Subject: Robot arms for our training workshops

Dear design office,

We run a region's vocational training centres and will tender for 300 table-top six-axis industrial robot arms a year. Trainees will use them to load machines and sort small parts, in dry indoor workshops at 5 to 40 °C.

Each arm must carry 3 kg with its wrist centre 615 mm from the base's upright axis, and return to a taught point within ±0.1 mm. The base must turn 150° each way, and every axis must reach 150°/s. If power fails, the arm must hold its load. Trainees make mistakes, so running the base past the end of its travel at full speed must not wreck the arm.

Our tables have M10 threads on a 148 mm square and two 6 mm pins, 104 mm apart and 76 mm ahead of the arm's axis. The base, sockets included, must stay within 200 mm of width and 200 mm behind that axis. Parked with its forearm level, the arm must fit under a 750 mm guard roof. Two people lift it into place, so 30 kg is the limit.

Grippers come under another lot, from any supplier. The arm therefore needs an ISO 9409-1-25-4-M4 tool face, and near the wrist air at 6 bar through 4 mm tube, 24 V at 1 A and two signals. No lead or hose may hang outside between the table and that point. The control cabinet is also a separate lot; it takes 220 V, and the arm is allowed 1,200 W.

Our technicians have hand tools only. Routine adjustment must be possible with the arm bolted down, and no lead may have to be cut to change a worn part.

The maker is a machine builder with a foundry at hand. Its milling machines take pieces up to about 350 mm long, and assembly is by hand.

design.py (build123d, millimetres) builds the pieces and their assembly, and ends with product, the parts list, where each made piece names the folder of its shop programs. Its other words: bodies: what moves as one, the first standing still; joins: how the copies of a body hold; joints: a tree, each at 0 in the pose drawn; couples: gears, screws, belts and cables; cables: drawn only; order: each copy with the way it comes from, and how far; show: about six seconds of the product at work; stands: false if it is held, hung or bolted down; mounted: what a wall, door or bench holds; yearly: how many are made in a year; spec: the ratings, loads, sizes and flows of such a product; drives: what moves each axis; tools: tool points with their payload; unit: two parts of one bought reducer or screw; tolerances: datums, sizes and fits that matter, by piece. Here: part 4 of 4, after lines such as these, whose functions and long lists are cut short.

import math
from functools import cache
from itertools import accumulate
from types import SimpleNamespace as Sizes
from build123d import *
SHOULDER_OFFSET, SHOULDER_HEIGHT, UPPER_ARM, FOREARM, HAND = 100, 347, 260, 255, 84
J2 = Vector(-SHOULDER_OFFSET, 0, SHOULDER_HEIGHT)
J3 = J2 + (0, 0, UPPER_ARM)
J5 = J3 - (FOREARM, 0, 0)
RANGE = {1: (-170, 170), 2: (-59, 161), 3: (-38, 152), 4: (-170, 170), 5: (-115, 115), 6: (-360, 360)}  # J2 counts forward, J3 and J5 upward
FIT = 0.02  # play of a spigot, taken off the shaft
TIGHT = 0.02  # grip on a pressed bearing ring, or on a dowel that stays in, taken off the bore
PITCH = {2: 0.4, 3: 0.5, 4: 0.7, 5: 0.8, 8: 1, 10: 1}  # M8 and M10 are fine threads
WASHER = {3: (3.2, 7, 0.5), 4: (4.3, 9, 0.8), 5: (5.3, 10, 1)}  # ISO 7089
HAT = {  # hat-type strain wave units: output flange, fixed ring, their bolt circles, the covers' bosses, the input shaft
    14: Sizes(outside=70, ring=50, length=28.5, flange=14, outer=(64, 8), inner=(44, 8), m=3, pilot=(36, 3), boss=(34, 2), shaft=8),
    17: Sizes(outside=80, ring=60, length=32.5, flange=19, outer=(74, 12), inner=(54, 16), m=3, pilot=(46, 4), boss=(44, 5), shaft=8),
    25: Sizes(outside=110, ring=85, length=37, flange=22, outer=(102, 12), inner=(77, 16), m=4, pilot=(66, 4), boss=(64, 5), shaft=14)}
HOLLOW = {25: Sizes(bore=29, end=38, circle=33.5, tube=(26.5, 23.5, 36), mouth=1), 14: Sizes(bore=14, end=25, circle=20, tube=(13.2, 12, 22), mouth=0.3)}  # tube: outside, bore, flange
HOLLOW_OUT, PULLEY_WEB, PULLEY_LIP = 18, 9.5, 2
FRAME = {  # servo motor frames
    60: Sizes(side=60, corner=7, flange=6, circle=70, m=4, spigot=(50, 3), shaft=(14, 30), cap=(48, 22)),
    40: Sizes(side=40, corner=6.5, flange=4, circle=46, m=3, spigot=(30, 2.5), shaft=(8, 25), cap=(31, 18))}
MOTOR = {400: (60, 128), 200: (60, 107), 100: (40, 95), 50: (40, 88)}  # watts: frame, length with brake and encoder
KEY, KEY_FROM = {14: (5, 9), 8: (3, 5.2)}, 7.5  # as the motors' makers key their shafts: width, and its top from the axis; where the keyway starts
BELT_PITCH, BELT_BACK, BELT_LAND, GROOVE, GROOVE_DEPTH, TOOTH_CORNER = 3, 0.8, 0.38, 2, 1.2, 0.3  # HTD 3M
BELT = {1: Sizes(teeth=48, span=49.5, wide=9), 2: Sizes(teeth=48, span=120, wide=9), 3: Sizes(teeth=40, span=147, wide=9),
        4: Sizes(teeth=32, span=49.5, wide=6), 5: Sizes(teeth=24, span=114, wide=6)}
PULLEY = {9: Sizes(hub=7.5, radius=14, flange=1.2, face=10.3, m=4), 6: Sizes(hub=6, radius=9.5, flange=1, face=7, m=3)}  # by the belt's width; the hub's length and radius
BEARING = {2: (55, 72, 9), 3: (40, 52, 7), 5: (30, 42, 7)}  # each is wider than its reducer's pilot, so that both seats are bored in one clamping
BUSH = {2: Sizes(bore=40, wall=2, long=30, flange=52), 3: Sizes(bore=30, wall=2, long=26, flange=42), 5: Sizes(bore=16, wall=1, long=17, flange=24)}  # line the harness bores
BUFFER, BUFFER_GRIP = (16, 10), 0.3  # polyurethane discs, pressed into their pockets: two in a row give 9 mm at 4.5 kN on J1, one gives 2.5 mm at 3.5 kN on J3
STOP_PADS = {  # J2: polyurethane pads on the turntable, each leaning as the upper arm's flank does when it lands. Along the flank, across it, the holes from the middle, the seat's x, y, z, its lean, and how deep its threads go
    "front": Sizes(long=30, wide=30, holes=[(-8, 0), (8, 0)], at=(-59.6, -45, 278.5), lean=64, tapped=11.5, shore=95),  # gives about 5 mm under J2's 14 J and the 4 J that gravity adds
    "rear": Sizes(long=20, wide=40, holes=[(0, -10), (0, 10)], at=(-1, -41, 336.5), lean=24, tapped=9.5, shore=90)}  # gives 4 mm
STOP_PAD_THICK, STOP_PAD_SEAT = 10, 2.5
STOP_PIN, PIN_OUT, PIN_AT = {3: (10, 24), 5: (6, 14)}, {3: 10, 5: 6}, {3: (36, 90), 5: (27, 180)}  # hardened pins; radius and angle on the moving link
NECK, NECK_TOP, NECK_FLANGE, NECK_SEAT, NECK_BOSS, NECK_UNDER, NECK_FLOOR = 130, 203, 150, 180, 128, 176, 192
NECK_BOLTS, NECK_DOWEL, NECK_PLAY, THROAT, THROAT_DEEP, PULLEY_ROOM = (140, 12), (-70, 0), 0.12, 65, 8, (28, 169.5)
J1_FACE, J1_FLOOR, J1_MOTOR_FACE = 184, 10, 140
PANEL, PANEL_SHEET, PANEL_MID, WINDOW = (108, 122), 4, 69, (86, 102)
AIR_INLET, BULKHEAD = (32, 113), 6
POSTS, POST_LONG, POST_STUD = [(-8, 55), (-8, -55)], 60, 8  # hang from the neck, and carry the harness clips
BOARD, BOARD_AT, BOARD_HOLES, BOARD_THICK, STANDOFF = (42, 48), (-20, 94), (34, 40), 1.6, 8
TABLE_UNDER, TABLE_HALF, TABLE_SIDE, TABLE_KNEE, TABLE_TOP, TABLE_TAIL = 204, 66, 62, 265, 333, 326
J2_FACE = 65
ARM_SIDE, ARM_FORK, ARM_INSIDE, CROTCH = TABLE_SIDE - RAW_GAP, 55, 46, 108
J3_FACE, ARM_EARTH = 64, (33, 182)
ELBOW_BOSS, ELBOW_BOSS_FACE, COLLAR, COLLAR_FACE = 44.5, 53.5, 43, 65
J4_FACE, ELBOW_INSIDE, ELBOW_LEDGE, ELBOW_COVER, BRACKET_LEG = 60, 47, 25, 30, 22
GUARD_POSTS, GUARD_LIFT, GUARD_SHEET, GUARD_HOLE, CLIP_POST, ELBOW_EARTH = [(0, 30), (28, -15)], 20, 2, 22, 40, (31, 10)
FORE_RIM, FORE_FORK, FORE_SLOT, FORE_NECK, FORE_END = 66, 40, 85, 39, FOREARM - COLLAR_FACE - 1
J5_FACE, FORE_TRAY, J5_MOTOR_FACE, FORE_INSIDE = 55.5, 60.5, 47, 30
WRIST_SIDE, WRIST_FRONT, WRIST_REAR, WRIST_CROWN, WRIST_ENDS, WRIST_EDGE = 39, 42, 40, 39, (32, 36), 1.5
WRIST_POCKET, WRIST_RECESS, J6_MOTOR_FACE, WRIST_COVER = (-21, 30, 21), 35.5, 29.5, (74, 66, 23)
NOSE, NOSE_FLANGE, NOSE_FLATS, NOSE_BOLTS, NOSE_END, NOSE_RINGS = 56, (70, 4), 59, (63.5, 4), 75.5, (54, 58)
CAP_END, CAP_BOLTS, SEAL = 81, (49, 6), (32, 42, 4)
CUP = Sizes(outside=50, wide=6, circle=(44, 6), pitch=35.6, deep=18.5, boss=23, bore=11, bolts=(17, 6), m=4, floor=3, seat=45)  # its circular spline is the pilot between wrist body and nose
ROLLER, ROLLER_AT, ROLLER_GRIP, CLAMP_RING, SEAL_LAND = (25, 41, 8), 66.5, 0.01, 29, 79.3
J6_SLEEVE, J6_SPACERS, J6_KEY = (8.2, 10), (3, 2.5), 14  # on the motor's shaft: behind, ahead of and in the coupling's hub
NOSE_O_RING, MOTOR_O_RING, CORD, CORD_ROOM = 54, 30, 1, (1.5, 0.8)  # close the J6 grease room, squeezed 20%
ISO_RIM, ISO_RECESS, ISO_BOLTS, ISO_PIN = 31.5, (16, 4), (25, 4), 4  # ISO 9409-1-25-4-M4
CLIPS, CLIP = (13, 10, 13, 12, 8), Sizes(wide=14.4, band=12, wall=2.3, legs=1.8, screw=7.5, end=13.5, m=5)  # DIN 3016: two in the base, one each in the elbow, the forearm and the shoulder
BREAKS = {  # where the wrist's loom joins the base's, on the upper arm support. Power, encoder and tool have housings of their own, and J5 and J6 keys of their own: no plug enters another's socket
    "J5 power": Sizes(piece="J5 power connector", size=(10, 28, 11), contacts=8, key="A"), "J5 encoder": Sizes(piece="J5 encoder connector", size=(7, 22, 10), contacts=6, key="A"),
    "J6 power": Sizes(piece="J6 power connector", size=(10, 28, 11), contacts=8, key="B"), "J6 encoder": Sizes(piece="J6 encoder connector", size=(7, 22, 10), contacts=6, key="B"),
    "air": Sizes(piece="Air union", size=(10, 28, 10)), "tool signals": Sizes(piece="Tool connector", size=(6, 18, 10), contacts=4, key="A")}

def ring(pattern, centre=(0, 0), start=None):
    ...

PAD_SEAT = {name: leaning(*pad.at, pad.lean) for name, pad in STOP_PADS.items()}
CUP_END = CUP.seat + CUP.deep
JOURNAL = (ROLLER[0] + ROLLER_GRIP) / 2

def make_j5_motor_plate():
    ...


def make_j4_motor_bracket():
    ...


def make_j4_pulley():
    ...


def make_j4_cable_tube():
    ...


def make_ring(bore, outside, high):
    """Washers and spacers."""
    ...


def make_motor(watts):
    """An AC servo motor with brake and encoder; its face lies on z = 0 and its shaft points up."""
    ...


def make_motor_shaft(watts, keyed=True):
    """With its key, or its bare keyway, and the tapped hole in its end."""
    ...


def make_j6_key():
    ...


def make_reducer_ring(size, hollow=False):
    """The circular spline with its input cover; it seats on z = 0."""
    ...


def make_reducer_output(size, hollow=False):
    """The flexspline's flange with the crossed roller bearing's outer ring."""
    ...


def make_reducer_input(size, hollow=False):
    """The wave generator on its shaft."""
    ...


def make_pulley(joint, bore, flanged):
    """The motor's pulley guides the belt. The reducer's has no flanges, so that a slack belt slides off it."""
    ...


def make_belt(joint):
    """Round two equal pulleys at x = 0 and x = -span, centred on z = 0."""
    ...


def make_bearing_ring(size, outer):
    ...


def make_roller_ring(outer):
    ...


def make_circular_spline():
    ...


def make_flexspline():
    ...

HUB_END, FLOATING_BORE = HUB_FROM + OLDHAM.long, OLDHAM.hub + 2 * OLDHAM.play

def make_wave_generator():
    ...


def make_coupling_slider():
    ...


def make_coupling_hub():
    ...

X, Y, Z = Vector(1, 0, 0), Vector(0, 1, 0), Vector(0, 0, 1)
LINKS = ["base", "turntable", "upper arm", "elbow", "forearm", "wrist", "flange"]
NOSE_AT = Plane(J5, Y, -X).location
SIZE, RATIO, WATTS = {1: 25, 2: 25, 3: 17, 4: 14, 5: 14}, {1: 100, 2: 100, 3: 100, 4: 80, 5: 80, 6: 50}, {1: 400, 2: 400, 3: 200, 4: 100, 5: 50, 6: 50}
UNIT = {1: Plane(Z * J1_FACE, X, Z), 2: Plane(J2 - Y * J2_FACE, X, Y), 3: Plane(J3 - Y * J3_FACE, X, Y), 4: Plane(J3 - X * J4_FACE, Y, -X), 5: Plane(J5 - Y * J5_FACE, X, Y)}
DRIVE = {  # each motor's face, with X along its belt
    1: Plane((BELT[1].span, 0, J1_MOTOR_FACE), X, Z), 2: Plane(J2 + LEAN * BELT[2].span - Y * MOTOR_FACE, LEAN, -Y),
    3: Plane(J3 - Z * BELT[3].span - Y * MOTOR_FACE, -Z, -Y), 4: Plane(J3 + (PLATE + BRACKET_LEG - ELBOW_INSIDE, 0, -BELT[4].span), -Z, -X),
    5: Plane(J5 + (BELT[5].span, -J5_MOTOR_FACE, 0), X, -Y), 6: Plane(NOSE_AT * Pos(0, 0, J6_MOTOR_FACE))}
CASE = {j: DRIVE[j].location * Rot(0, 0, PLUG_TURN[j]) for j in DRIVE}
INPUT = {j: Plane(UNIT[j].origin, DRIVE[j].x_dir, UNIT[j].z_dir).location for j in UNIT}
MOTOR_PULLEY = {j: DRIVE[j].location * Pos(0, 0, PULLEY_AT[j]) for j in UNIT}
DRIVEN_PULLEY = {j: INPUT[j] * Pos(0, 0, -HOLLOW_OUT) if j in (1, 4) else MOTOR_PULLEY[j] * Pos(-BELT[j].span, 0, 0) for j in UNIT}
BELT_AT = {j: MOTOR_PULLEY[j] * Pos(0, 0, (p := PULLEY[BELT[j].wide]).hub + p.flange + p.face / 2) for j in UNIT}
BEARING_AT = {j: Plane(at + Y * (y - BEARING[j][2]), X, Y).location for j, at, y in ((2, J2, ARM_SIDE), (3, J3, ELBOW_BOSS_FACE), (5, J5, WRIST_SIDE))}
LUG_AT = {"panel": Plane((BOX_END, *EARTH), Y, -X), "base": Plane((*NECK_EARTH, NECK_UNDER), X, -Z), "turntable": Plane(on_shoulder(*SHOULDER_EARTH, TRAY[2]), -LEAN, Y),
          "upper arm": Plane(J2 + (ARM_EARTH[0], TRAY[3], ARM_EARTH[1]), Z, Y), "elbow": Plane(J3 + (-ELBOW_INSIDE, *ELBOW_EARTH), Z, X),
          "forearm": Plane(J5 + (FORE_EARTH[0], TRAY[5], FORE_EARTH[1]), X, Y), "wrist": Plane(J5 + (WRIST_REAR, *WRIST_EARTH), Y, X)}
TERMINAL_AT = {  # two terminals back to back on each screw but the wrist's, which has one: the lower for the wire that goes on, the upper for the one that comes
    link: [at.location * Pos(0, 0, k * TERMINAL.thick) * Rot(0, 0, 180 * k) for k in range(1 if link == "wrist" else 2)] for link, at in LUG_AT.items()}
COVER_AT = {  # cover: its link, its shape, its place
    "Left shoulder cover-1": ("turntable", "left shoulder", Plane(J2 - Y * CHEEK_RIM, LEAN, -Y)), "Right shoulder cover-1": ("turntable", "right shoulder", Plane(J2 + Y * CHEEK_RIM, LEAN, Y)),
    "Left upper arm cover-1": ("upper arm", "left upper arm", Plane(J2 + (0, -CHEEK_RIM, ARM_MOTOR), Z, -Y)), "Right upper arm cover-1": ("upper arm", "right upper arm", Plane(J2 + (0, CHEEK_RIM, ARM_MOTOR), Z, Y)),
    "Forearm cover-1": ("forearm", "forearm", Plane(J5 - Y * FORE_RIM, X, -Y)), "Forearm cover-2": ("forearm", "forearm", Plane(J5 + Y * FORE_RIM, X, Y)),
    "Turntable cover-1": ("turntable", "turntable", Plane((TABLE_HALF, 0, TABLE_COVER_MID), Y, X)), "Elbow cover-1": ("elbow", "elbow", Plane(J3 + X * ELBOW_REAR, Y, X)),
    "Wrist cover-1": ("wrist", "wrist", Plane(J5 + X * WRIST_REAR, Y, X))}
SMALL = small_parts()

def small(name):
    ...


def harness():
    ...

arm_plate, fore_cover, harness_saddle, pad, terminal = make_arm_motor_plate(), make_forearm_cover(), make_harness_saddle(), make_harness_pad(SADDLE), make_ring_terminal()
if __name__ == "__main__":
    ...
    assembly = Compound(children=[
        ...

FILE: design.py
        CASE[2] * make_motor(WATTS[2]),  # J2 motor-1
        DRIVE[2].location * make_motor_shaft(WATTS[2]),  # J2 motor shaft-1
        MOTOR_PULLEY[2] * make_pulley(2, FRAME[60].shaft[0], True),  # J2 motor pulley-1
        DRIVEN_PULLEY[2] * make_pulley(2, HAT[SIZE[2]].shaft, False),  # J2 pulley-1
        BELT_AT[2] * make_belt(2),  # J2 belt-1
        DRIVE[2].location * arm_plate,  # Arm motor plate-1
        BEARING_AT[2] * make_bearing_ring(BEARING[2], True),  # J2 bearing outer ring-1
        BEARING_AT[2] * make_bearing_ring(BEARING[2], False),  # J2 bearing inner ring-1
        UNIT[3].location * make_reducer_ring(SIZE[3]),  # J3 reducer ring-1
        UNIT[3].location * make_reducer_output(SIZE[3]),  # J3 reducer output-1
        INPUT[3] * make_reducer_input(SIZE[3]),  # J3 reducer input-1
        CASE[3] * make_motor(WATTS[3]),  # J3 motor-1
        DRIVE[3].location * make_motor_shaft(WATTS[3]),  # J3 motor shaft-1
        MOTOR_PULLEY[3] * make_pulley(3, FRAME[60].shaft[0], True),  # J3 motor pulley-1
        DRIVEN_PULLEY[3] * make_pulley(3, HAT[SIZE[3]].shaft, False),  # J3 pulley-1
        BELT_AT[3] * make_belt(3),  # J3 belt-1
        DRIVE[3].location * arm_plate,  # Arm motor plate-2
        BEARING_AT[3] * make_bearing_ring(BEARING[3], True),  # J3 bearing outer ring-1
        BEARING_AT[3] * make_bearing_ring(BEARING[3], False),  # J3 bearing inner ring-1
        UNIT[4].location * make_reducer_ring(SIZE[4], True),  # J4 reducer ring-1
        UNIT[4].location * make_reducer_output(SIZE[4], True),  # J4 reducer output-1
        INPUT[4] * make_reducer_input(SIZE[4], True),  # J4 reducer input-1
        CASE[4] * make_motor(WATTS[4]),  # J4 motor-1
        DRIVE[4].location * make_motor_shaft(WATTS[4]),  # J4 motor shaft-1
        MOTOR_PULLEY[4] * make_pulley(4, FRAME[40].shaft[0], True),  # J4 motor pulley-1
        DRIVEN_PULLEY[4] * make_j4_pulley(),  # J4 pulley-1
        BELT_AT[4] * make_belt(4),  # J4 belt-1
        Plane(DRIVE[4].origin, -Y, -X).location * make_j4_motor_bracket(),  # J4 motor bracket-1
        UNIT[4].location * make_j4_cable_tube(),  # J4 cable tube-1
        UNIT[5].location * make_reducer_ring(SIZE[5]),  # J5 reducer ring-1
        UNIT[5].location * make_reducer_output(SIZE[5]),  # J5 reducer output-1
        INPUT[5] * make_reducer_input(SIZE[5]),  # J5 reducer input-1
        CASE[5] * make_motor(WATTS[5]),  # J5 motor-1
        DRIVE[5].location * make_motor_shaft(WATTS[5]),  # J5 motor shaft-1
        MOTOR_PULLEY[5] * make_pulley(5, FRAME[40].shaft[0], True),  # J5 motor pulley-1
        DRIVEN_PULLEY[5] * make_pulley(5, HAT[SIZE[5]].shaft, False),  # J5 pulley-1
        BELT_AT[5] * make_belt(5),  # J5 belt-1
        DRIVE[5].location * make_j5_motor_plate(),  # J5 motor plate-1
        BEARING_AT[5] * make_bearing_ring(BEARING[5], True),  # J5 bearing outer ring-1
        BEARING_AT[5] * make_bearing_ring(BEARING[5], False),  # J5 bearing inner ring-1
        CASE[6] * make_motor(WATTS[6]),  # J6 motor-1
        DRIVE[6].location * make_motor_shaft(WATTS[6], False),  # J6 motor shaft-1
        DRIVE[6].location * make_j6_key(),  # J6 key-1
        NOSE_AT * make_circular_spline(),  # J6 circular spline-1
        NOSE_AT * make_flexspline(),  # J6 flexspline-1
        NOSE_AT * make_wave_generator(),  # J6 wave generator-1
        NOSE_AT * make_coupling_slider(),  # J6 coupling slider-1
        NOSE_AT * make_coupling_hub(),  # J6 coupling hub-1
        DRIVE[6].location * Pos(0, 0, FRAME[40].spigot[1]) * make_ring(*J6_SLEEVE, J6_SPACERS[0]),  # Rear shaft sleeve-1
        NOSE_AT * Pos(0, 0, HUB_END) * make_ring(*J6_SLEEVE, J6_SPACERS[1]),  # Front shaft sleeve-1
        NOSE_AT * Pos(0, 0, HUB_END + J6_SPACERS[1]) * make_ring(WASHER[3][0], J6_SLEEVE[1], 1),  # End washer-1
        NOSE_AT * Pos(0, 0, ROLLER_AT) * make_roller_ring(True),  # J6 bearing outer ring-1
        NOSE_AT * Pos(0, 0, ROLLER_AT) * make_roller_ring(False),  # J6 bearing inner ring-1
        *small("J1 ring screw"),  # J1 ring screw
        *small("J1 flange screw"),  # J1 flange screw
        *small("J1 motor set screw"),  # J1 motor set screw
        *small("J1 pulley screw"),  # J1 pulley screw
        *small("J2 ring screw"),  # J2 ring screw
        *small("J2 flange screw"),  # J2 flange screw
        *small("J2 motor set screw"),  # J2 motor set screw
        *small("J2 pulley screw"),  # J2 pulley screw
        *small("J3 ring screw"),  # J3 ring screw
        *small("J3 flange screw"),  # J3 flange screw
        *small("J3 motor set screw"),  # J3 motor set screw
        *small("J3 pulley screw"),  # J3 pulley screw
        *small("J4 ring screw"),  # J4 ring screw
        *small("J4 flange screw"),  # J4 flange screw
        *small("J4 motor set screw"),  # J4 motor set screw
        *small("J4 pulley screw"),  # J4 pulley screw
        *small("J5 ring screw"),  # J5 ring screw
        *small("J5 flange screw"),  # J5 flange screw
        *small("J5 motor set screw"),  # J5 motor set screw
        *small("J5 pulley screw"),  # J5 pulley screw
        *small("J1 motor screw"),  # J1 motor screw
        *small("J2 motor screw"),  # J2 motor screw
        *small("J3 motor screw"),  # J3 motor screw
        *small("J4 motor screw"),  # J4 motor screw
        *small("J5 motor screw"),  # J5 motor screw
        *small("J6 motor screw"),  # J6 motor screw
        *small("J1 plate washer"),  # J1 plate washer
        *small("J1 plate screw"),  # J1 plate screw
        *small("J2 plate washer"),  # J2 plate washer
        *small("J2 plate screw"),  # J2 plate screw
        *small("J3 plate washer"),  # J3 plate washer
        *small("J3 plate screw"),  # J3 plate screw
        *small("J5 plate washer"),  # J5 plate washer
        *small("J5 plate screw"),  # J5 plate screw
        *small("J4 plate washer"),  # J4 plate washer
        *small("J4 plate screw"),  # J4 plate screw
        *small("Neck dowel"),  # Neck dowel
        *small("Neck screw"),  # Neck screw
        *small("J1 jack screw"),  # J1 jack screw
        *small("Bottom screw"),  # Bottom screw
        *small("Panel screw"),  # Panel screw
        *small("Socket screw"),  # Socket screw
        *small("Earth washer"),  # Earth washer
        *small("Panel earth screw"),  # Panel earth screw
        *small("Link earth screw"),  # Link earth screw
        *small("Clip washer"),  # Clip washer
        *small("Clip screw"),  # Clip screw
        *small("Wrist clip screw"),  # Wrist clip screw
        *small("Guard screw"),  # Guard screw
        *small("Stop dog screw"),  # Stop dog screw
        *small("Stop pad screw"),  # Stop pad screw
        *small("Elbow plug screw"),  # Elbow plug screw
        *small("Forearm plug screw"),  # Forearm plug screw
        *small("Pointer screw"),  # Pointer screw
        *small("Board screw"),  # Board screw
        *small("Strap screw"),  # Strap screw
        *small("Shoulder dowel"),  # Shoulder dowel
        *small("Shoulder support screw"),  # Shoulder support screw
        *small("Shoulder saddle screw"),  # Shoulder saddle screw
        *small("Upper arm dowel"),  # Upper arm dowel
        *small("Upper arm support screw"),  # Upper arm support screw
        *small("Upper arm foot screw"),  # Upper arm foot screw
        *small("Upper arm saddle screw"),  # Upper arm saddle screw
        *small("Forearm dowel"),  # Forearm dowel
        *small("Forearm support screw"),  # Forearm support screw
        *small("Nose screw"),  # Nose screw
        *small("Seal cap screw"),  # Seal cap screw
        *small("J6 ring screw"),  # J6 ring screw
        *small("J6 flange screw"),  # J6 flange screw
        *small("Wave generator screw"),  # Wave generator screw
        *small("Cover screw"),  # Cover screw
    ])


# ================================================================ the product
WHITE, BLUE = "#dedee0 paint", "#8b9dc3 plastic"
TORQUE = {1: (40, 82), 2: (67, 157), 3: (24, 54), 4: (7.8, 23), 5: (7.8, 23), 6: (5.4, 18)}  # rated and peak, N m, to which the drives cap their current: the reducers' limits, and less on J1, which is sized for tilt
SPEED = {1: 180, 2: 180, 3: 180, 4: 225, 5: 225, 6: 360}
AXIS = {1: (Vector(), Z), 2: (J2, -Y), 3: (J3, Y), 4: (J3, -X), 5: (J5, Y), 6: (J5, -X)}
MOTOR_DATA = {400: (1.27, 3.82, 1.3, 1200), 200: (0.64, 1.91, 1.3, 950), 100: (0.32, 1.1, 0.32, 560), 50: (0.16, 0.59, 0.32, 480)}  # rated, peak and brake N m, grams
REDUCER_DATA = {14: (7.8, 74, 550), 17: (24, 124, 760), 25: (67, 258, 1700)}  # rated torque and tilting moment N m, grams with covers and input shaft; J2 at its peak tilts J1 with 218 N m


def made(material, finish, *names):
    return {name: {"folder": name.lower().replace(" ", "_"), "material": material, "finish": finish} for name in names}


def bought(what, material, finish, grams, threads=()):
    return {"bought": what, "material": material, "finish": finish, "grams": round(grams, 1)} | ({"threads": list(threads)} if threads else {})


def thread(male, m, start, end):
    return {"male": male, "d": m, "pitch": PITCH[m], "from": list(start), "to": list(end)}


def pulley_piece(belt, bore, flanges):
    size = PULLEY[belt.wide]
    return bought(f"timing pulley HTD 3M, {belt.teeth} teeth, {belt.wide} mm belt, bore {bore}, keyway, {flanges} flanges", "aluminium 6061", "aluminium", belt.teeth ** 2 * belt.wide / 330,
                  [thread(False, size.m, (KEY[bore][1], 0, size.hub / 2), (size.radius, 0, size.hub / 2))])


def drive_pieces():
    pieces = {}
    for j, watts in WATTS.items():
        (rated, peak, brake, grams), (d, end) = MOTOR_DATA[watts], FRAME[MOTOR[watts][0]].shaft
        name = f"AC servo motor {watts} W, 200 V, 3000 rpm, {rated} N m, peak {peak} N m, {MOTOR[watts][0]} mm frame, 23-bit absolute encoder, with 24 V holding brake {brake} N m" + ", oil seal" * (j == 6)
        pieces[f"J{j} motor"] = bought(name, "aluminium and steel", "black paint", 0.8 * grams)
        pieces[f"J{j} motor shaft"] = bought(name, "steel", "bright steel", 0.2 * grams, [thread(False, KEY[d][0], (0, 0, end), (0, 0, end - 7))])
    for j, size in SIZE.items():
        unit, belt, (rated, moment, grams), hollow = HAT[size], BELT[j], REDUCER_DATA[size], j in (1, 4)
        name = f"strain wave reducer, sealed hat unit {size}, {RATIO[j]} to 1, {rated} N m, crossed roller bearing for {moment} N m of tilt, " + (f"hollow shaft, bore {HOLLOW[size].bore}" if hollow else "keyed input shaft")
        pieces[f"J{j} reducer ring"] = bought(name, "alloy steel", "grey steel", 0.4 * grams, [thread(False, unit.m, (*p, 0), (*p, 11)) for p in ring(unit.inner)])
        pieces[f"J{j} reducer output"] = bought(name, "bearing steel", "bright steel", 0.47 * grams)
        pieces[f"J{j} reducer input"] = bought(name, "alloy steel", "bright steel", 0.13 * grams, [thread(False, 3, (*p, -HOLLOW_OUT), (*p, 8 - HOLLOW_OUT)) for p in ring((HOLLOW[size].circle, 6))] if hollow else ())
        pieces[f"J{j} motor pulley"] = pulley_piece(belt, FRAME[MOTOR[WATTS[j]][0]].shaft[0], "two")
        length = round(2 * belt.span + belt.teeth * BELT_PITCH)
        pieces[f"J{j} belt"] = bought(f"timing belt HTD 3M, 3 mm pitch, {belt.wide} wide, endless, {length} long, {length // BELT_PITCH} teeth", "rubber", "black rubber", length * belt.wide / 450) | {"flexible": True}
        if not hollow:
            pieces[f"J{j} pulley"] = pulley_piece(belt, unit.shaft, "no")
            for part, share in (("outer", 0.6), ("inner", 0.4)):
                d, outside, wide = BEARING[j]
                pieces[f"J{j} bearing {part} ring"] = bought(f"thin section ball bearing {d} x {outside} x {wide}, radial, sealed", "bearing steel", "ground steel", share * {2: 83, 3: 32, 5: 26}[j])
            bush = BUSH[j]
            pieces[f"J{j} cable bush"] = bought(f"flanged polymer bush {bush.bore} x {bush.bore + 2 * bush.wall} x {bush.long}", "PA6", "black plastic", bush.bore * bush.wall * bush.long / 220)
    cup, roller = "strain wave reducer, cup component set 14, 50 to 1, 5.4 N m, with Oldham coupling, keyed bore 8", "crossed roller bearing 25 x 41 x 8, split outer ring, 3.83 kN"
    return pieces | {"J6 circular spline": bought(cup, "cast iron", "grey steel", 45), "J6 flexspline": bought(cup, "alloy steel", "bright steel", 18), "J6 wave generator": bought(cup, "bearing steel", "bright steel", 26),
                     "J6 coupling slider": bought(cup, "alloy steel", "grey steel", 4), "J6 coupling hub": bought(cup, "alloy steel", "bright steel", 15),
                     "J6 bearing outer ring": bought(roller, "bearing steel", "ground steel", 29), "J6 bearing inner ring": bought(roller, "bearing steel", "ground steel", 21)}


def designation(name, standard, m, length):
    """Screws are locked by adhesive, or by a nylon patch where adhesive would craze the ABS or insulate an earth; cap screws are of class 12.9."""
    if standard in ("ISO2338", "ISO7089"):
        return f"{standard} {m}x{length}" if length else f"{standard} M{m}"
    return f"{standard} M{m}x{length} with " + ("nylon patch" if name in ("Cover screw", "Socket screw") or "earth" in name else "thread lock")


def small_piece(name, standard, m, length):
    if standard == "DIN7979":
        return bought(f"pull dowel {m} m6 x {length}, hardened, tapped M{m - 2}, DIN 7979", "hardened steel", "ground steel", m * m * length / 185)
    return {"bought": designation(name, standard, m, length), "finish": "blackened steel"}


def connector_piece(lead):
    pair, kind = BREAKS[lead], lead.split()[-1]
    rating, colour = {"power": ("motor, 250 V 3 A", "#e07020"), "encoder": ("signal, 50 V 1 A", "#2f8f4f"), "signals": ("signal, 50 V 3 A", "#f0eee6")}[kind]
    return bought(f"wire-to-wire connector, latched plug and socket, {rating}, {pair.contacts} crimp contacts, housing {pair.size[0]} x {pair.size[2]}, key {pair.key}", "PA6", f"{colour} plastic", math.prod(pair.size) / 1100)


CLIP_NAMES = {"Power lead clip": "base", "Encoder lead clip": "base", "Elbow clip": "elbow", "Forearm clip": "forearm", "Shoulder clip": "turntable"}
PIECES = (made("aluminium A356", WHITE, "Base", "Turntable", "Shoulder support", "Upper arm", "Upper arm support", "Elbow housing", "Forearm", "Forearm support")
          | made("aluminium 6061-T6", WHITE, "Base neck", "Wrist body", "Wrist nose", "Seal cap")
          | made("aluminium 6061-T6", "aluminium", "J1 motor plate", "Arm motor plate", "J4 motor bracket", "J5 motor plate", "J1 pulley", "J4 pulley", "J4 cable tube")
          | made("acetal (POM)", "#f0eee6 plastic", "J1 cable tube") | made("alloy steel 42CrMo4", "blackened steel", "J1 stop slider", "J1 stop dog")
          | made("stainless steel 303", "bright steel", "Tool flange", "Clamp ring")
          | made("steel DC01", "zinc steel", "Bottom plate", "Harness saddle", "Battery strap", "Connector strap", "J4 belt guard") | made("mild steel S235", WHITE, "Connector panel", "J4 pointer")
          | made("ABS", BLUE, "Left shoulder cover", "Right shoulder cover", "Left upper arm cover", "Right upper arm cover", "Forearm cover")
          | made("ABS", "#dedee0 plastic", "Turntable cover", "Elbow cover", "Wrist cover") | made("FR4", "green", "Battery board") | drive_pieces()
          | {name: small_piece(name, *size) for name, (size, _, _) in SMALL.items()}
          | {pair.piece: connector_piece(lead) for lead, pair in BREAKS.items() if lead != "air"}
          | {f"{name.capitalize()} stop pad": bought(f"polyurethane stop pad {pad.long} x {pad.wide} x {STOP_PAD_THICK}, {pad.shore} Shore A, two counterbored holes with bonded washers", "TPU", "#8e9092 plastic", pad.long * pad.wide / 90)
             for name, pad in STOP_PADS.items()}
          | {name: bought(f"cushioned cable clamp DIN 3016, {d} mm, band {CLIP.band}, for M5", "zinc steel", "zinc steel", 3.6 + 0.3 * d) for name, d in zip(CLIP_NAMES, CLIPS)}
          | {name: bought(f"hardened dowel pin {d} m6 x {long}, steel, ISO 8734", "hardened steel", "ground steel", d * d * long / 162) for name, (d, long) in (("Elbow stop pin", STOP_PIN[3]), ("Wrist stop pin", STOP_PIN[5]))}
          | {name: bought(f"hexagon standoff M{m} x {long} + {POST_STUD}, male and female", "steel", "zinc steel", m * m * long / 60, [thread(True, m, (0, 0, 0), (0, 0, -POST_STUD)), thread(False, m, (0, 0, long), (0, 0, long - 2 * m))])
             for name, m, long in (("Harness post", 5, POST_LONG), ("Guard post", 5, GUARD_LIFT), ("Clip post", 5, CLIP_POST))}
          | {name: bought(f"spacer sleeve {J6_SLEEVE[0]} x {J6_SLEEVE[1]} x {long}, steel", "steel", "blackened steel", 0.2 * long) for name, long in zip(("Rear shaft sleeve", "Front shaft sleeve"), J6_SPACERS)}
          | {name: {"bought": f"ORING {d}x{CORD}", "material": "rubber NBR", "finish": "black rubber"} for name, d in (("Nose O-ring", NOSE_O_RING), ("Motor O-ring", MOTOR_O_RING))}
          | {"Power socket": bought("circular flange socket, shielded: metal shell with a screen clamp ring, key N, 37 pins, 250 V 10 A", "aluminium", "black nickel", 60),
             "Signal socket": bought("circular flange socket, shielded: metal shell with a screen clamp ring, key W, 24 pins, 60 V 3 A", "aluminium", "black nickel", 56),
             "Air fitting": bought("bulkhead push-in fitting M10 x 1, 4 mm tube, 10 bar", "brass", "nickel", 11, [thread(True, 10, (0, 0, 0), (0, 0, -BULKHEAD))]),
             "Tool socket": bought("circular panel socket M8 x 1, 4 pins, 30 V 3 A", "brass", "nickel", 7, [thread(True, 8, (0, 0, 0), (0, 0, -BULKHEAD))]),
             "Standoff": bought("hexagon standoff M3 x 8 + 4, male and female", "brass", "nickel", 1.5, [thread(True, 3, (0, 0, 0), (0, 0, -PANEL_SHEET)), thread(False, 3, (0, 0, STANDOFF), (0, 0, STANDOFF - 6))]),
             "Battery": bought("encoder backup battery 3.6 V 2.4 Ah, two primary lithium thionyl chloride cells ER14250, with lead and plug", "cells in a shrink sleeve", "#2a4fa0 plastic", 21),
             "Stop buffer": bought("polyurethane buffer disc {} x {}, 95 Shore A".format(*BUFFER), "TPU", "#c8a032 plastic", 2.4),
             "Wrist stop buffer": bought("polyurethane sleeve 5.8 x 10 x 6, 95 Shore A", "TPU", "#c8a032 plastic", 0.4),
             "Air union": bought("straight push-in union, 4 mm tube, 10 bar", "POM", "#2f6fd0 plastic", 3),
             "Wrist clip": bought("nylon P-clip 1.6 mm, band 6.4, for M3", "PA6", "#f0eee6 plastic", 0.2),
             "Wrist pad": bought("self-adhesive sponge tape 10 x 3, EPDM", "foam", "black rubber", 0.3),
             "Harness pad": bought("self-adhesive sponge tape 10 x 3, EPDM", "foam", "black rubber", 0.4),
             "Earth terminal": bought("crimp ring terminal M4, 0.5 to 1.5 mm2", "copper", "tin", 0.6),
             "J6 key": bought(f"parallel key 3 x 3 x {J6_KEY}, square ends", "steel C45", "bright steel", 0.07 * J6_KEY),
             "End washer": bought("shaft end washer 3.2 x 10 x 1", "steel", "blackened steel", 0.6),
             "Lip seal": bought("rotary shaft seal 32 x 42 x 4, NBR", "rubber NBR", "black rubber", 4)})
COUNT = ({name: len(places) for name, (_, _, places) in SMALL.items()}
         | {"Standoff": 4, "Harness post": 2, "Guard post": 2, "Harness pad": 3, "Harness saddle": 3})
BREAK_NAMES = [pair.piece for pair in BREAKS.values()]
J1_BUFFER_NAMES, J3_BUFFER_NAMES = [f"Stop buffer-{k}" for k in (1, 2, 3, 4)], [f"Stop buffer-{k}" for k in (5, 6)]


def copies(*names):
    """All copies of those pieces."""
    return [copy for name in names for copy in ([name] if name[-1].isdigit() or name[0] == "@" else [f"{name}-{k + 1}" for k in range(COUNT.get(name, 1))])]


def cover_screws(cover):
    first = 4 * list(COVER_AT).index(cover)
    return [f"Cover screw-{first + k + 1}" for k in range(4)]


def earthing(link):
    """A link's earth terminals, with their washer and screw."""
    k = list(LUG_AT).index(link)
    return [*[f"Earth terminal-{2 * k + n + 1}" for n in range(len(TERMINAL_AT[link]))], f"Earth washer-{k + 1}", f"Link earth screw-{k}" if k else "Panel earth screw-1"]


def clip(name):
    k = list(CLIP_NAMES).index(name)
    return [f"{name}-1", f"Clip washer-{k + 1}", f"Clip screw-{k + 1}"]


def bodies():
    parts = {"base": ["Base"],
             "turntable": ["Turntable", "Shoulder support", "Harness saddle-1", "Harness pad-1", "J2 cable bush", "J1 stop dog", "Front stop pad", "Rear stop pad", "J1 cable tube", "Arm motor plate-1", "J2 bearing inner ring"],
             "upper arm": ["Upper arm", "Upper arm support", "Harness saddle-2", "Harness saddle-3", "Harness pad-2", "Harness pad-3", "J3 cable bush", *J3_BUFFER_NAMES, *BREAK_NAMES, "Connector strap",
                           "Arm motor plate-2", "J2 bearing outer ring", "J3 bearing inner ring"],
             "elbow": ["Elbow housing", "J4 motor bracket", "Elbow stop pin", "Guard post", "J4 belt guard", "Clip post", "J3 bearing outer ring"],
             "forearm": ["Forearm", "Forearm support", "J4 cable tube", "J5 motor plate", "Air fitting-2", "Tool socket", "J5 cable bush", "J4 pointer", "J5 bearing inner ring"],
             "wrist": ["Wrist body", "Wrist nose", "Seal cap", "Lip seal", "Nose O-ring", "Motor O-ring", "Wrist stop pin", "Wrist stop buffer", "Wrist pad", "Wrist clip", "J5 bearing outer ring", "J6 motor", "J6 circular spline", "J6 bearing outer ring"],
             "flange": ["Tool flange", "Clamp ring", "J6 flexspline", "J6 bearing inner ring"], "J6 rotor": ["J6 motor shaft", "J6 key", "Rear shaft sleeve", "J6 coupling hub", "J6 coupling slider", "J6 wave generator", "Front shaft sleeve", "End washer"]}
    for j in SIZE:
        parts[LINKS[j - 1]] += [f"J{j} reducer ring", f"J{j} motor", f"J{j} belt"]
        parts[LINKS[j]] += [f"J{j} reducer output"]
        parts |= {f"J{j} input": [f"J{j} reducer input", f"J{j} pulley"], f"J{j} rotor": [f"J{j} motor shaft", f"J{j} motor pulley"]}
    for name, (_, body, _) in SMALL.items():
        if body:
            parts[body].append(name)
    for name, (body, _, _) in COVER_AT.items():
        parts[body] += [name, *cover_screws(name)]
    for link in LINKS[:-1]:
        parts[link] += earthing(link)
    for name, link in CLIP_NAMES.items():
        parts[link] += clip(name)
    return {body: copies(*names) for body, names in parts.items()}


def hinge(name, link, moves, at, axis, **more):
    return {"name": name, "type": "hinge", "on": link, "moves": moves, "at": list(at), "axis": list(axis), **more}


def put(names, way=None, travel=60):
    return {"put": copies(*names.split(", "))} | ({"from": list(way), "travel": travel} if way else {})


def group(name, *steps):
    return {"group": name, "steps": list(steps)}


def reducer(j):
    return f"J{j} reducer ring, J{j} reducer output, J{j} reducer input"


def bearing(j):
    return f"J{j} bearing outer ring, J{j} bearing inner ring"


def motor_group(j, plate):
    out, side = DRIVE[j].z_dir, DRIVE[j].x_dir
    return group(f"J{j} drive", put(f"J{j} motor, J{j} motor shaft"), put(plate, out), put(f"J{j} motor screw", -out, 140), put(f"J{j} motor pulley", out), put(f"J{j} motor set screw", side, 50))


def belt_on(j):
    return {"put": [f"J{j} belt-1"], "in_place": "threaded"}


def in_turn(names, way, travel=60):
    return [put(name, way, travel) for name in names]


def support(name):
    """Its dowels go in once it is screwed on, and the pair is drilled and reamed."""
    return in_turn([f"{name} support", f"{name} support screw", f"{name} dowel"], Y)


def pitch_joint(j, link, plate, extras=()):
    """J2, J3 and J5: the link takes its reducer on the bench, and slides sideways into the drive cheek."""
    return [group(f"J{j} gear", put(reducer(j)), put(f"J{j} pulley", -Y), put(f"J{j} pulley screw", DRIVE[j].x_dir, 80)),
            group(f"J{j} link", put(link), put(f"@J{j} gear", -Y, 100), put(f"J{j} flange screw", -Y, 80), put(bearing(j), Y), *extras),
            put(f"@J{j} link", Y, 220), put(f"J{j} ring screw", -Y), motor_group(j, plate), put(f"@J{j} drive", -Y, 200), belt_on(j), put(f"J{j} plate washer", -Y), put(f"J{j} plate screw", -Y)]


# The base's loom hangs on the two sockets, and its small plugs go up the J1 tube one behind the other. The earth wire goes through the empty J4 tube first; the wrist's loom follows it, and then gets its plug housings.
# The J1 and J4 belts go on with their motors, and slide onto the flangeless pulleys. A J1 belt is passed over the two sockets, the encoder plugs, the air tube's end and the earth wire's terminal.
# For a J4 belt the connectors and the union are opened and drawn back into the elbow, and the forearm's earth wire comes off the elbow's screw: nothing is cut.
# The J1 belt is tightened from outside, with the robot bolted down: the four screws in the roof of the rear box are eased, the jack screw draws the motor back, and they are tightened again.
# The wrist cover comes off and goes on again with J5 at 90.
ORDER = [
    put("Base"), put("Neck dowel", Z), put("Base neck", Z), put("Neck screw", Z), put("J1 stop slider", Z), *in_turn(J1_BUFFER_NAMES, Z),
    group("J1 link", put("Turntable"), put("J1 stop dog", -Z), put("Stop dog screw", -Z), put("J1 cable tube", -Z, 100), put(reducer(1), -Z, 100), put("J1 flange screw", -Z, 80),
          put("J1 pulley", -Z), put("J1 pulley screw", -Z),
          *[step for k, (name, (_, out)) in enumerate(PAD_SEAT.items()) for step in in_turn([f"{name.capitalize()} stop pad", f"Stop pad screw-{2 * k + 1}, Stop pad screw-{2 * k + 2}"], out, 40)]),
    put("@J1 link", Z, 100), put("J1 ring screw", -Z, 220), *in_turn(earthing("base"), -Z, 200), put("Harness post", -Z, 200),
    motor_group(1, "J1 motor plate"), put("@J1 drive", -Z, 200), belt_on(1), put("J1 plate washer", Z, 20), put("J1 plate screw", Z, 30), put("J1 jack screw", X),
    *in_turn(clip("Power lead clip") + clip("Encoder lead clip"), -Z, 200),
    *pitch_joint(2, "Upper arm", "Arm motor plate-1"),
    *pitch_joint(3, "Elbow housing", "Arm motor plate-2", [put("Elbow stop pin", Y), put("Elbow plug screw", -Y)]),
    group("buffered support", put("Upper arm support"), *in_turn(J3_BUFFER_NAMES, -Y)),
    *in_turn(["@buffered support", "Upper arm support screw", "Upper arm dowel", "Upper arm foot screw"], Y), *support("Shoulder"),
    group("J4 link", put("Forearm"), put("J4 cable tube", X, 100), put(reducer(4), X, 100), put("J4 flange screw", X, 80), put("J4 pulley", X), put("J4 pulley screw", X),
          put("Air fitting-2, Tool socket", Z), *in_turn(["J4 pointer", "Pointer screw", "Forearm plug screw"], -Z)),
    put("@J4 link", -X, 100), put("J4 ring screw", X, 140), *in_turn([*earthing("elbow"), "Guard post"], X, 140),
    motor_group(4, "J4 motor bracket"), put("@J4 drive", X, 140), belt_on(4), put("J4 plate washer", -X, 20), put("J4 plate screw", -X, 20),
    *in_turn(["J4 belt guard", "Guard screw", "Clip post", *clip("Elbow clip")], X, 140),
    group("J6 output", put("Tool flange"), put(bearing(6), X), put("Clamp ring", X), put("J6 flexspline", X), put("J6 flange screw", X)),
    group("J6 drive", put("J6 motor, J6 motor shaft"), put("Rear shaft sleeve", -X), put("J6 key", Y)),
    group("J6 cap", put("Seal cap"), put("Lip seal", -X)),
    group("nose", put("Wrist nose"), put("J6 circular spline", X), put("J6 ring screw", X), put("@J6 output", -X), put("@J6 cap", -X), put("Seal cap screw", -X)),
    *pitch_joint(5, "Wrist body", "J5 motor plate", [
        put("Wrist stop pin", Y), put("Wrist stop buffer", Y), put("Motor O-ring", X, 120), put("@J6 drive", X, 120), put("J6 motor screw", X, 120),
        put("J6 coupling hub, J6 coupling slider, J6 wave generator", -X), put("Front shaft sleeve", -X), put("End washer", -X), put("Wave generator screw", -X),
        put("Nose O-ring", -X), put("@nose", -X), put("Nose screw", -X), put("Wrist pad", X), *in_turn(["Wrist clip", "Wrist clip screw", *earthing("wrist")], X),
        put("Wrist cover", X), put(", ".join(cover_screws("Wrist cover-1")), X)]),
    *support("Forearm"), put("J2 cable bush, J3 cable bush, J5 cable bush", Y),
    *in_turn(earthing("turntable") + earthing("upper arm") + earthing("forearm") + BREAK_NAMES, Y),
    {"put": copies("Harness pad"), "in_place": "wound"}, *in_turn(["Harness saddle, Connector strap", "Shoulder saddle screw, Upper arm saddle screw", *clip("Forearm clip"), *clip("Shoulder clip")], Y),
    group("panel", put("Connector panel"), put("Air fitting-1", X), put("Power socket, Signal socket", -X), put("Socket screw", -X), *in_turn(earthing("panel"), -X),
          put("Battery", -X), put("Battery strap", -X), put("Strap screw", -X), put("Standoff", -X), put("Battery board", -X), put("Board screw", -X)),
    put("@panel", X), put("Panel screw", X), put("Bottom plate", -Z), put("Bottom screw", -Z),
    *[step for name, (_, _, at) in COVER_AT.items() if name != "Wrist cover-1" for step in (put(name, at.z_dir), put(", ".join(cover_screws(name)), at.z_dir))]]


def seats(face, pilot, *bores):
    """A link's tolerances: its datums are the face and pilot that take its reducer, and each bore has a zone of position."""
    bore = lambda at, zone, size="H7": {"at": list(at), "size": size, "position": zone, "ra": 1.6}
    return {"general": "ISO 2768-mK", "datums": [face, pilot], "features": [{"at": pilot, "size": "H7", "ra": 1.6}] + [bore(*words) for words in bores]}


def spigot_fit(joint, centre, inner):
    spigot = list(centre + ((BEARING[joint][0] - FIT) / 2, inner - 5, 0))
    return {"general": "ISO 2768-mK", "datums": [list(centre + (0, inner, -BEARING[joint][0] / 2 - 4)), spigot], "features": [{"at": spigot, "size": [-0.03, 0], "ra": 1.6}]}


product = {
    "name": "Six-axis industrial robot arm",
    "yearly": 300,
    "pieces": PIECES,
    "bodies": bodies(),
    "joins": [[f"J{j} bearing outer ring-1", f"{link}-1", "press"] for j, link in ((2, "Upper arm"), (3, "Elbow housing"), (5, "Wrist body"))]
    + [["Neck dowel-1", "Base-1", "press"]]
    + [[pin, f"{piece}-1", "press"] for name, link in (("Shoulder", "Turntable"), ("Upper arm", "Upper arm"), ("Forearm", "Forearm")) for pin in copies(f"{name} dowel") for piece in (link, f"{name} support")]
    + [["Elbow stop pin-1", "Elbow housing-1", "press"], ["Wrist stop pin-1", "Wrist body-1", "press"], ["Wrist stop buffer-1", "Wrist stop pin-1", "press"]]
    + [[buffer, link, "press"] for link, names in (("Base neck-1", J1_BUFFER_NAMES), ("Upper arm support-1", J3_BUFFER_NAMES)) for buffer in names]
    + [["J1 cable tube-1", "Turntable-1", "press"], ["J4 cable tube-1", "Forearm-1", "press"], ["J6 bearing inner ring-1", "Tool flange-1", "press"]]
    + [[f"J{j} cable bush-1", f"{link} support-1", "press"] for j, link in ((2, "Shoulder"), (3, "Upper arm"), (5, "Forearm"))] + [["Lip seal-1", "Seal cap-1", "press"]],
    "joints": [hinge(f"J{j}", LINKS[j - 1], LINKS[j], *AXIS[j], range=list(RANGE[j])) for j in AXIS]
    + [hinge(f"J{j} input", LINKS[j - 1], f"J{j} input", *AXIS[j]) for j in SIZE]
    + [hinge(f"J{j} rotor", LINKS[j - 1], f"J{j} rotor", DRIVE[j].origin, AXIS[j][1]) for j in AXIS],
    "couples": [{"follows": f"J{j} input", "drive": f"J{j}", "ratio": -RATIO[j], "between": [f"J{j} reducer input-1", f"J{j} reducer output-1"], "unit": True} for j in SIZE]
    + [{"follows": f"J{j} rotor", "drive": f"J{j} input", "between": [f"J{j} motor pulley-1", f"J{j} pulley-1"], "belt": f"J{j} belt-1"} for j in SIZE]
    + [{"follows": "J6 rotor", "drive": "J6", "ratio": -RATIO[6], "between": ["J6 wave generator-1", "J6 flexspline-1"], "unit": True}],
    "drives": [{"joint": f"J{j}", "by": [f"J{j} motor-1", f"J{j} motor shaft-1"], "rated": TORQUE[j][0], "peak": TORQUE[j][1], "speed": SPEED[j], "brake": True} for j in AXIS],
    "tools": [{"on": "Tool flange-1", "at": list(J5 - X * HAND), "payload_kg": 3}],
    # Supply: the drives, the breaker and fuses of each rail, the contactor and the stop circuit are in the controller's cabinet. The stop button there gives a stop of category 1 (IEC 60204-1):
    #   the drives slow the arm within their caps, then they are cut and all six brakes close. If the mains fail, the brakes alone put 130 N m on J1 and 95 on J3, whose reducers bear 284 and 110 for a moment.
    # Leads: made up from thin-wall ETFE cores for 600 V (0.15 wall), with a spiral screen (0.15) and a slippery sleeve (0.3). They fill 32% of the J1 tube and 56% of the J4 tube.
    # Motor rail: 3 x 220 V AC from one servo drive an axis, by the power socket. J1, J2: 400 W, 2.8 A, peak 8.5 A; J3: 200 W, 1.6 A, peak 4.9 A; each by its 4.8 mm lead, 4 x 0.6 mm2 (cores of 1.3).
    #   J4: 100 W, 1.1 A, peak 3.5 A; J5, J6: 50 W, 0.6 A, peak 2 A; each by its 3.8 mm lead, 4 x 0.24 mm2 (cores of 0.91). Each motor plug locks and grips its lead; the screens end on the frames and, all round, under the clamp ring
    #   of the socket's metal shell, which lies on the panel's bare inside and takes them on to the screen of the cabinet's cable. Those of J5 and J6 cross their connectors by the seventh contact.
    # Earth: 1 mm2 wires run from the socket's middle pin to the panel, the base and on to each of the five links, at a screw of its own on a masked face. The fourth core earths each motor's frame besides.
    # Brake rail: 24 V DC, 1.8 A in all, from the brake output of each drive, 0.3 A a brake, by two more cores in that motor's lead.
    # Encoder rail: 5 V DC, 0.6 A from the controller, by the signal socket and the 6 mm trunk to the battery board; from there a 3.4 mm lead to each encoder (cores of 0.81): 5 V, 0 V, backup and a twisted
    #   RS-485 pair to its drive. The screens have a pin in each plug, and the board joins them to the panel by its four standoffs.
    # Backup rail: 3.6 V, 0.3 mA from the battery by its two wires and the board, which keeps the encoders' turn counts; a diode and 150 ohms there bar charging and hold a short to 22 mA.
    # Tool: 24 V DC, 1 A and two signals from the controller's I/O, by the signal socket and a 3 mm lead to the tool socket; air at 6 bar by a 4 mm tube from fitting to fitting.
    # Twist: each joint turns a free loop of the laced bundle between two clips or saddles, which are shut with the joint in the middle of its range. Every lead is held again on its own link before its plug or terminal.
    #   J1 twists 170 degrees each way on 0.40 m or more, J2 110 on 0.27 m, J3 95 on 0.19 m, J4 170 on 0.33 m and J5 115 on 0.23 m.
    #   That shears a lead's skin by 1.8% at most, about as 180 degrees a metre do an 11 mm torsion cable.
    "cables": harness(),
    "order": ORDER,
    "show": [{"move": {"J1": 55, "J2": 25, "J3": 5, "J5": -60}, "seconds": 1.2},
             {"move": {"J2": 62, "J3": 12, "J5": -40, "J6": 90}, "seconds": 0.8},
             {"move": {"J2": 10, "J3": 15, "J5": -20}, "seconds": 0.8},
             {"move": {"J1": -120, "J4": 90, "J5": 60, "J6": -270}, "seconds": 1.6},
             {"move": {"J2": 58, "J3": 10, "J4": 0, "J5": -42}, "seconds": 1},
             {"move": {f"J{j}": 0 for j in AXIS}, "seconds": 1.4}],

    "tolerances": {  # the seats that set the axes
        "Base": {"general": "ISO 2768-mK", "datums": [[-85, 0, 0], [NECK_FLANGE / 2, 0, NECK_SEAT + 4]],
                 "features": [{"at": [NECK_FLANGE / 2, 0, NECK_SEAT + 4], "size": "H8", "ra": 1.6}, {"at": [0, NECK_BOLTS[0] / 2, NECK_SEAT], "place": 0.05}]},
        "Base neck": {"general": "ISO 2768-mK", "datums": [[0, NECK_BOLTS[0] / 2, NECK_SEAT], [(NECK_FLANGE - NECK_PLAY) / 2, 0, NECK_SEAT + 4]],
                      "features": [{"at": [(NECK_FLANGE - NECK_PLAY) / 2, 0, NECK_SEAT + 4], "size": "h8"}, {"at": [HAT[25].ring / 2, 0, J1_FACE + 4], "size": "H7", "position": 0.05, "ra": 1.6}]},
        "Turntable": seats([0, 42, J1_FACE + HAT[25].length], [HAT[25].pilot[0] / 2, 0, J1_FACE + HAT[25].length + 2], (J2 + (HAT[25].ring / 2, 1 - J2_FACE, 0), 0.1)),
        "Upper arm": seats([42, HAT[25].length - J2_FACE, 0], [HAT[25].pilot[0] / 2, HAT[25].length - J2_FACE + 3, 0],
                           (((BEARING[2][1] - TIGHT) / 2, ARM_SIDE - 4, 0), 0.035), ((HAT[17].ring / 2, 3 - J3_FACE, UPPER_ARM), 0.05)),
        "Elbow housing": seats([30, HAT[17].length - J3_FACE, 0], [HAT[17].pilot[0] / 2, HAT[17].length - J3_FACE + 3, 0],
                               (((BEARING[3][1] - TIGHT) / 2, ELBOW_BOSS_FACE - 4, 0), 0.02), ((-J4_FACE - 2, HAT[14].ring / 2, 0), 0.1)),
        "Forearm": seats([FOREARM - J4_FACE - HAT[14].length, 25, 0], [FOREARM - J4_FACE - HAT[14].length - 2, HAT[14].pilot[0] / 2, 0], ((HAT[14].ring / 2, 3 - J5_FACE, 0), 0.1)),
        "Wrist body": seats([25, HAT[14].length - J5_FACE, 0], [HAT[14].pilot[0] / 2, HAT[14].length - J5_FACE + 3, 0], (((BEARING[5][1] - TIGHT) / 2, WRIST_SIDE - 4, 0), 0.02),
                            ((-WRIST_RECESS - 4, CUP.outside / 2, 0), 0.02, "H6"), ((-J6_MOTOR_FACE - 2, FRAME[40].spigot[0] / 2, 0), 0.02, "H6")),  # J6 runs true within the 0.03 that its coupling allows
        "Shoulder support": spigot_fit(2, J2, TABLE_SIDE), "Upper arm support": spigot_fit(3, Z * UPPER_ARM, ARM_FORK), "Forearm support": spigot_fit(5, Vector(), FORE_FORK),
        "Wrist nose": {"general": "ISO 2768-fH", "datums": [[NOSE / 2, 0, WRIST_FRONT], [CUP.outside / 2, 0, CUP.seat - 1.5]],
                       "features": [{"at": [CUP.outside / 2, 0, CUP.seat - 1.5], "size": "H6"}, {"at": [ROLLER[1] / 2, 0, ROLLER_AT + 4], "size": "H7", "position": 0.02}]},
        "Tool flange": {"general": "ISO 2768-fH", "datums": [[0, -ISO_BOLTS[0] / 2, HAND], [JOURNAL, 0, ROLLER_AT + 4]],
                        "features": [{"at": [JOURNAL, 0, ROLLER_AT + 4], "size": "js6"}, {"at": [(CUP.bore - FIT) / 2, 0, CUP_END], "size": "h7", "position": 0.02},
                                     {"at": [ISO_RIM / 2, 0, HAND - 2], "size": "h8", "position": 0.03}, {"at": [ISO_RECESS[0] / 2, 0, HAND - 2], "size": "H7", "position": 0.03},
                                     {"at": [0, ISO_BOLTS[0] / 2, HAND - 2], "size": "H7", "position": 0.05}, {"at": [SEAL[0] / 2, 0, SEAL_LAND - 2], "size": "h8", "ra": 0.8}]},
        "together": [["Turntable", "Shoulder support"], ["Upper arm", "Upper arm support"], ["Forearm", "Forearm support"]]},
    "stands": False,
    "mounted": ["Base-1"],
    "spec": {"grams": 25700, "volts": 220, "watts": 1200},
}
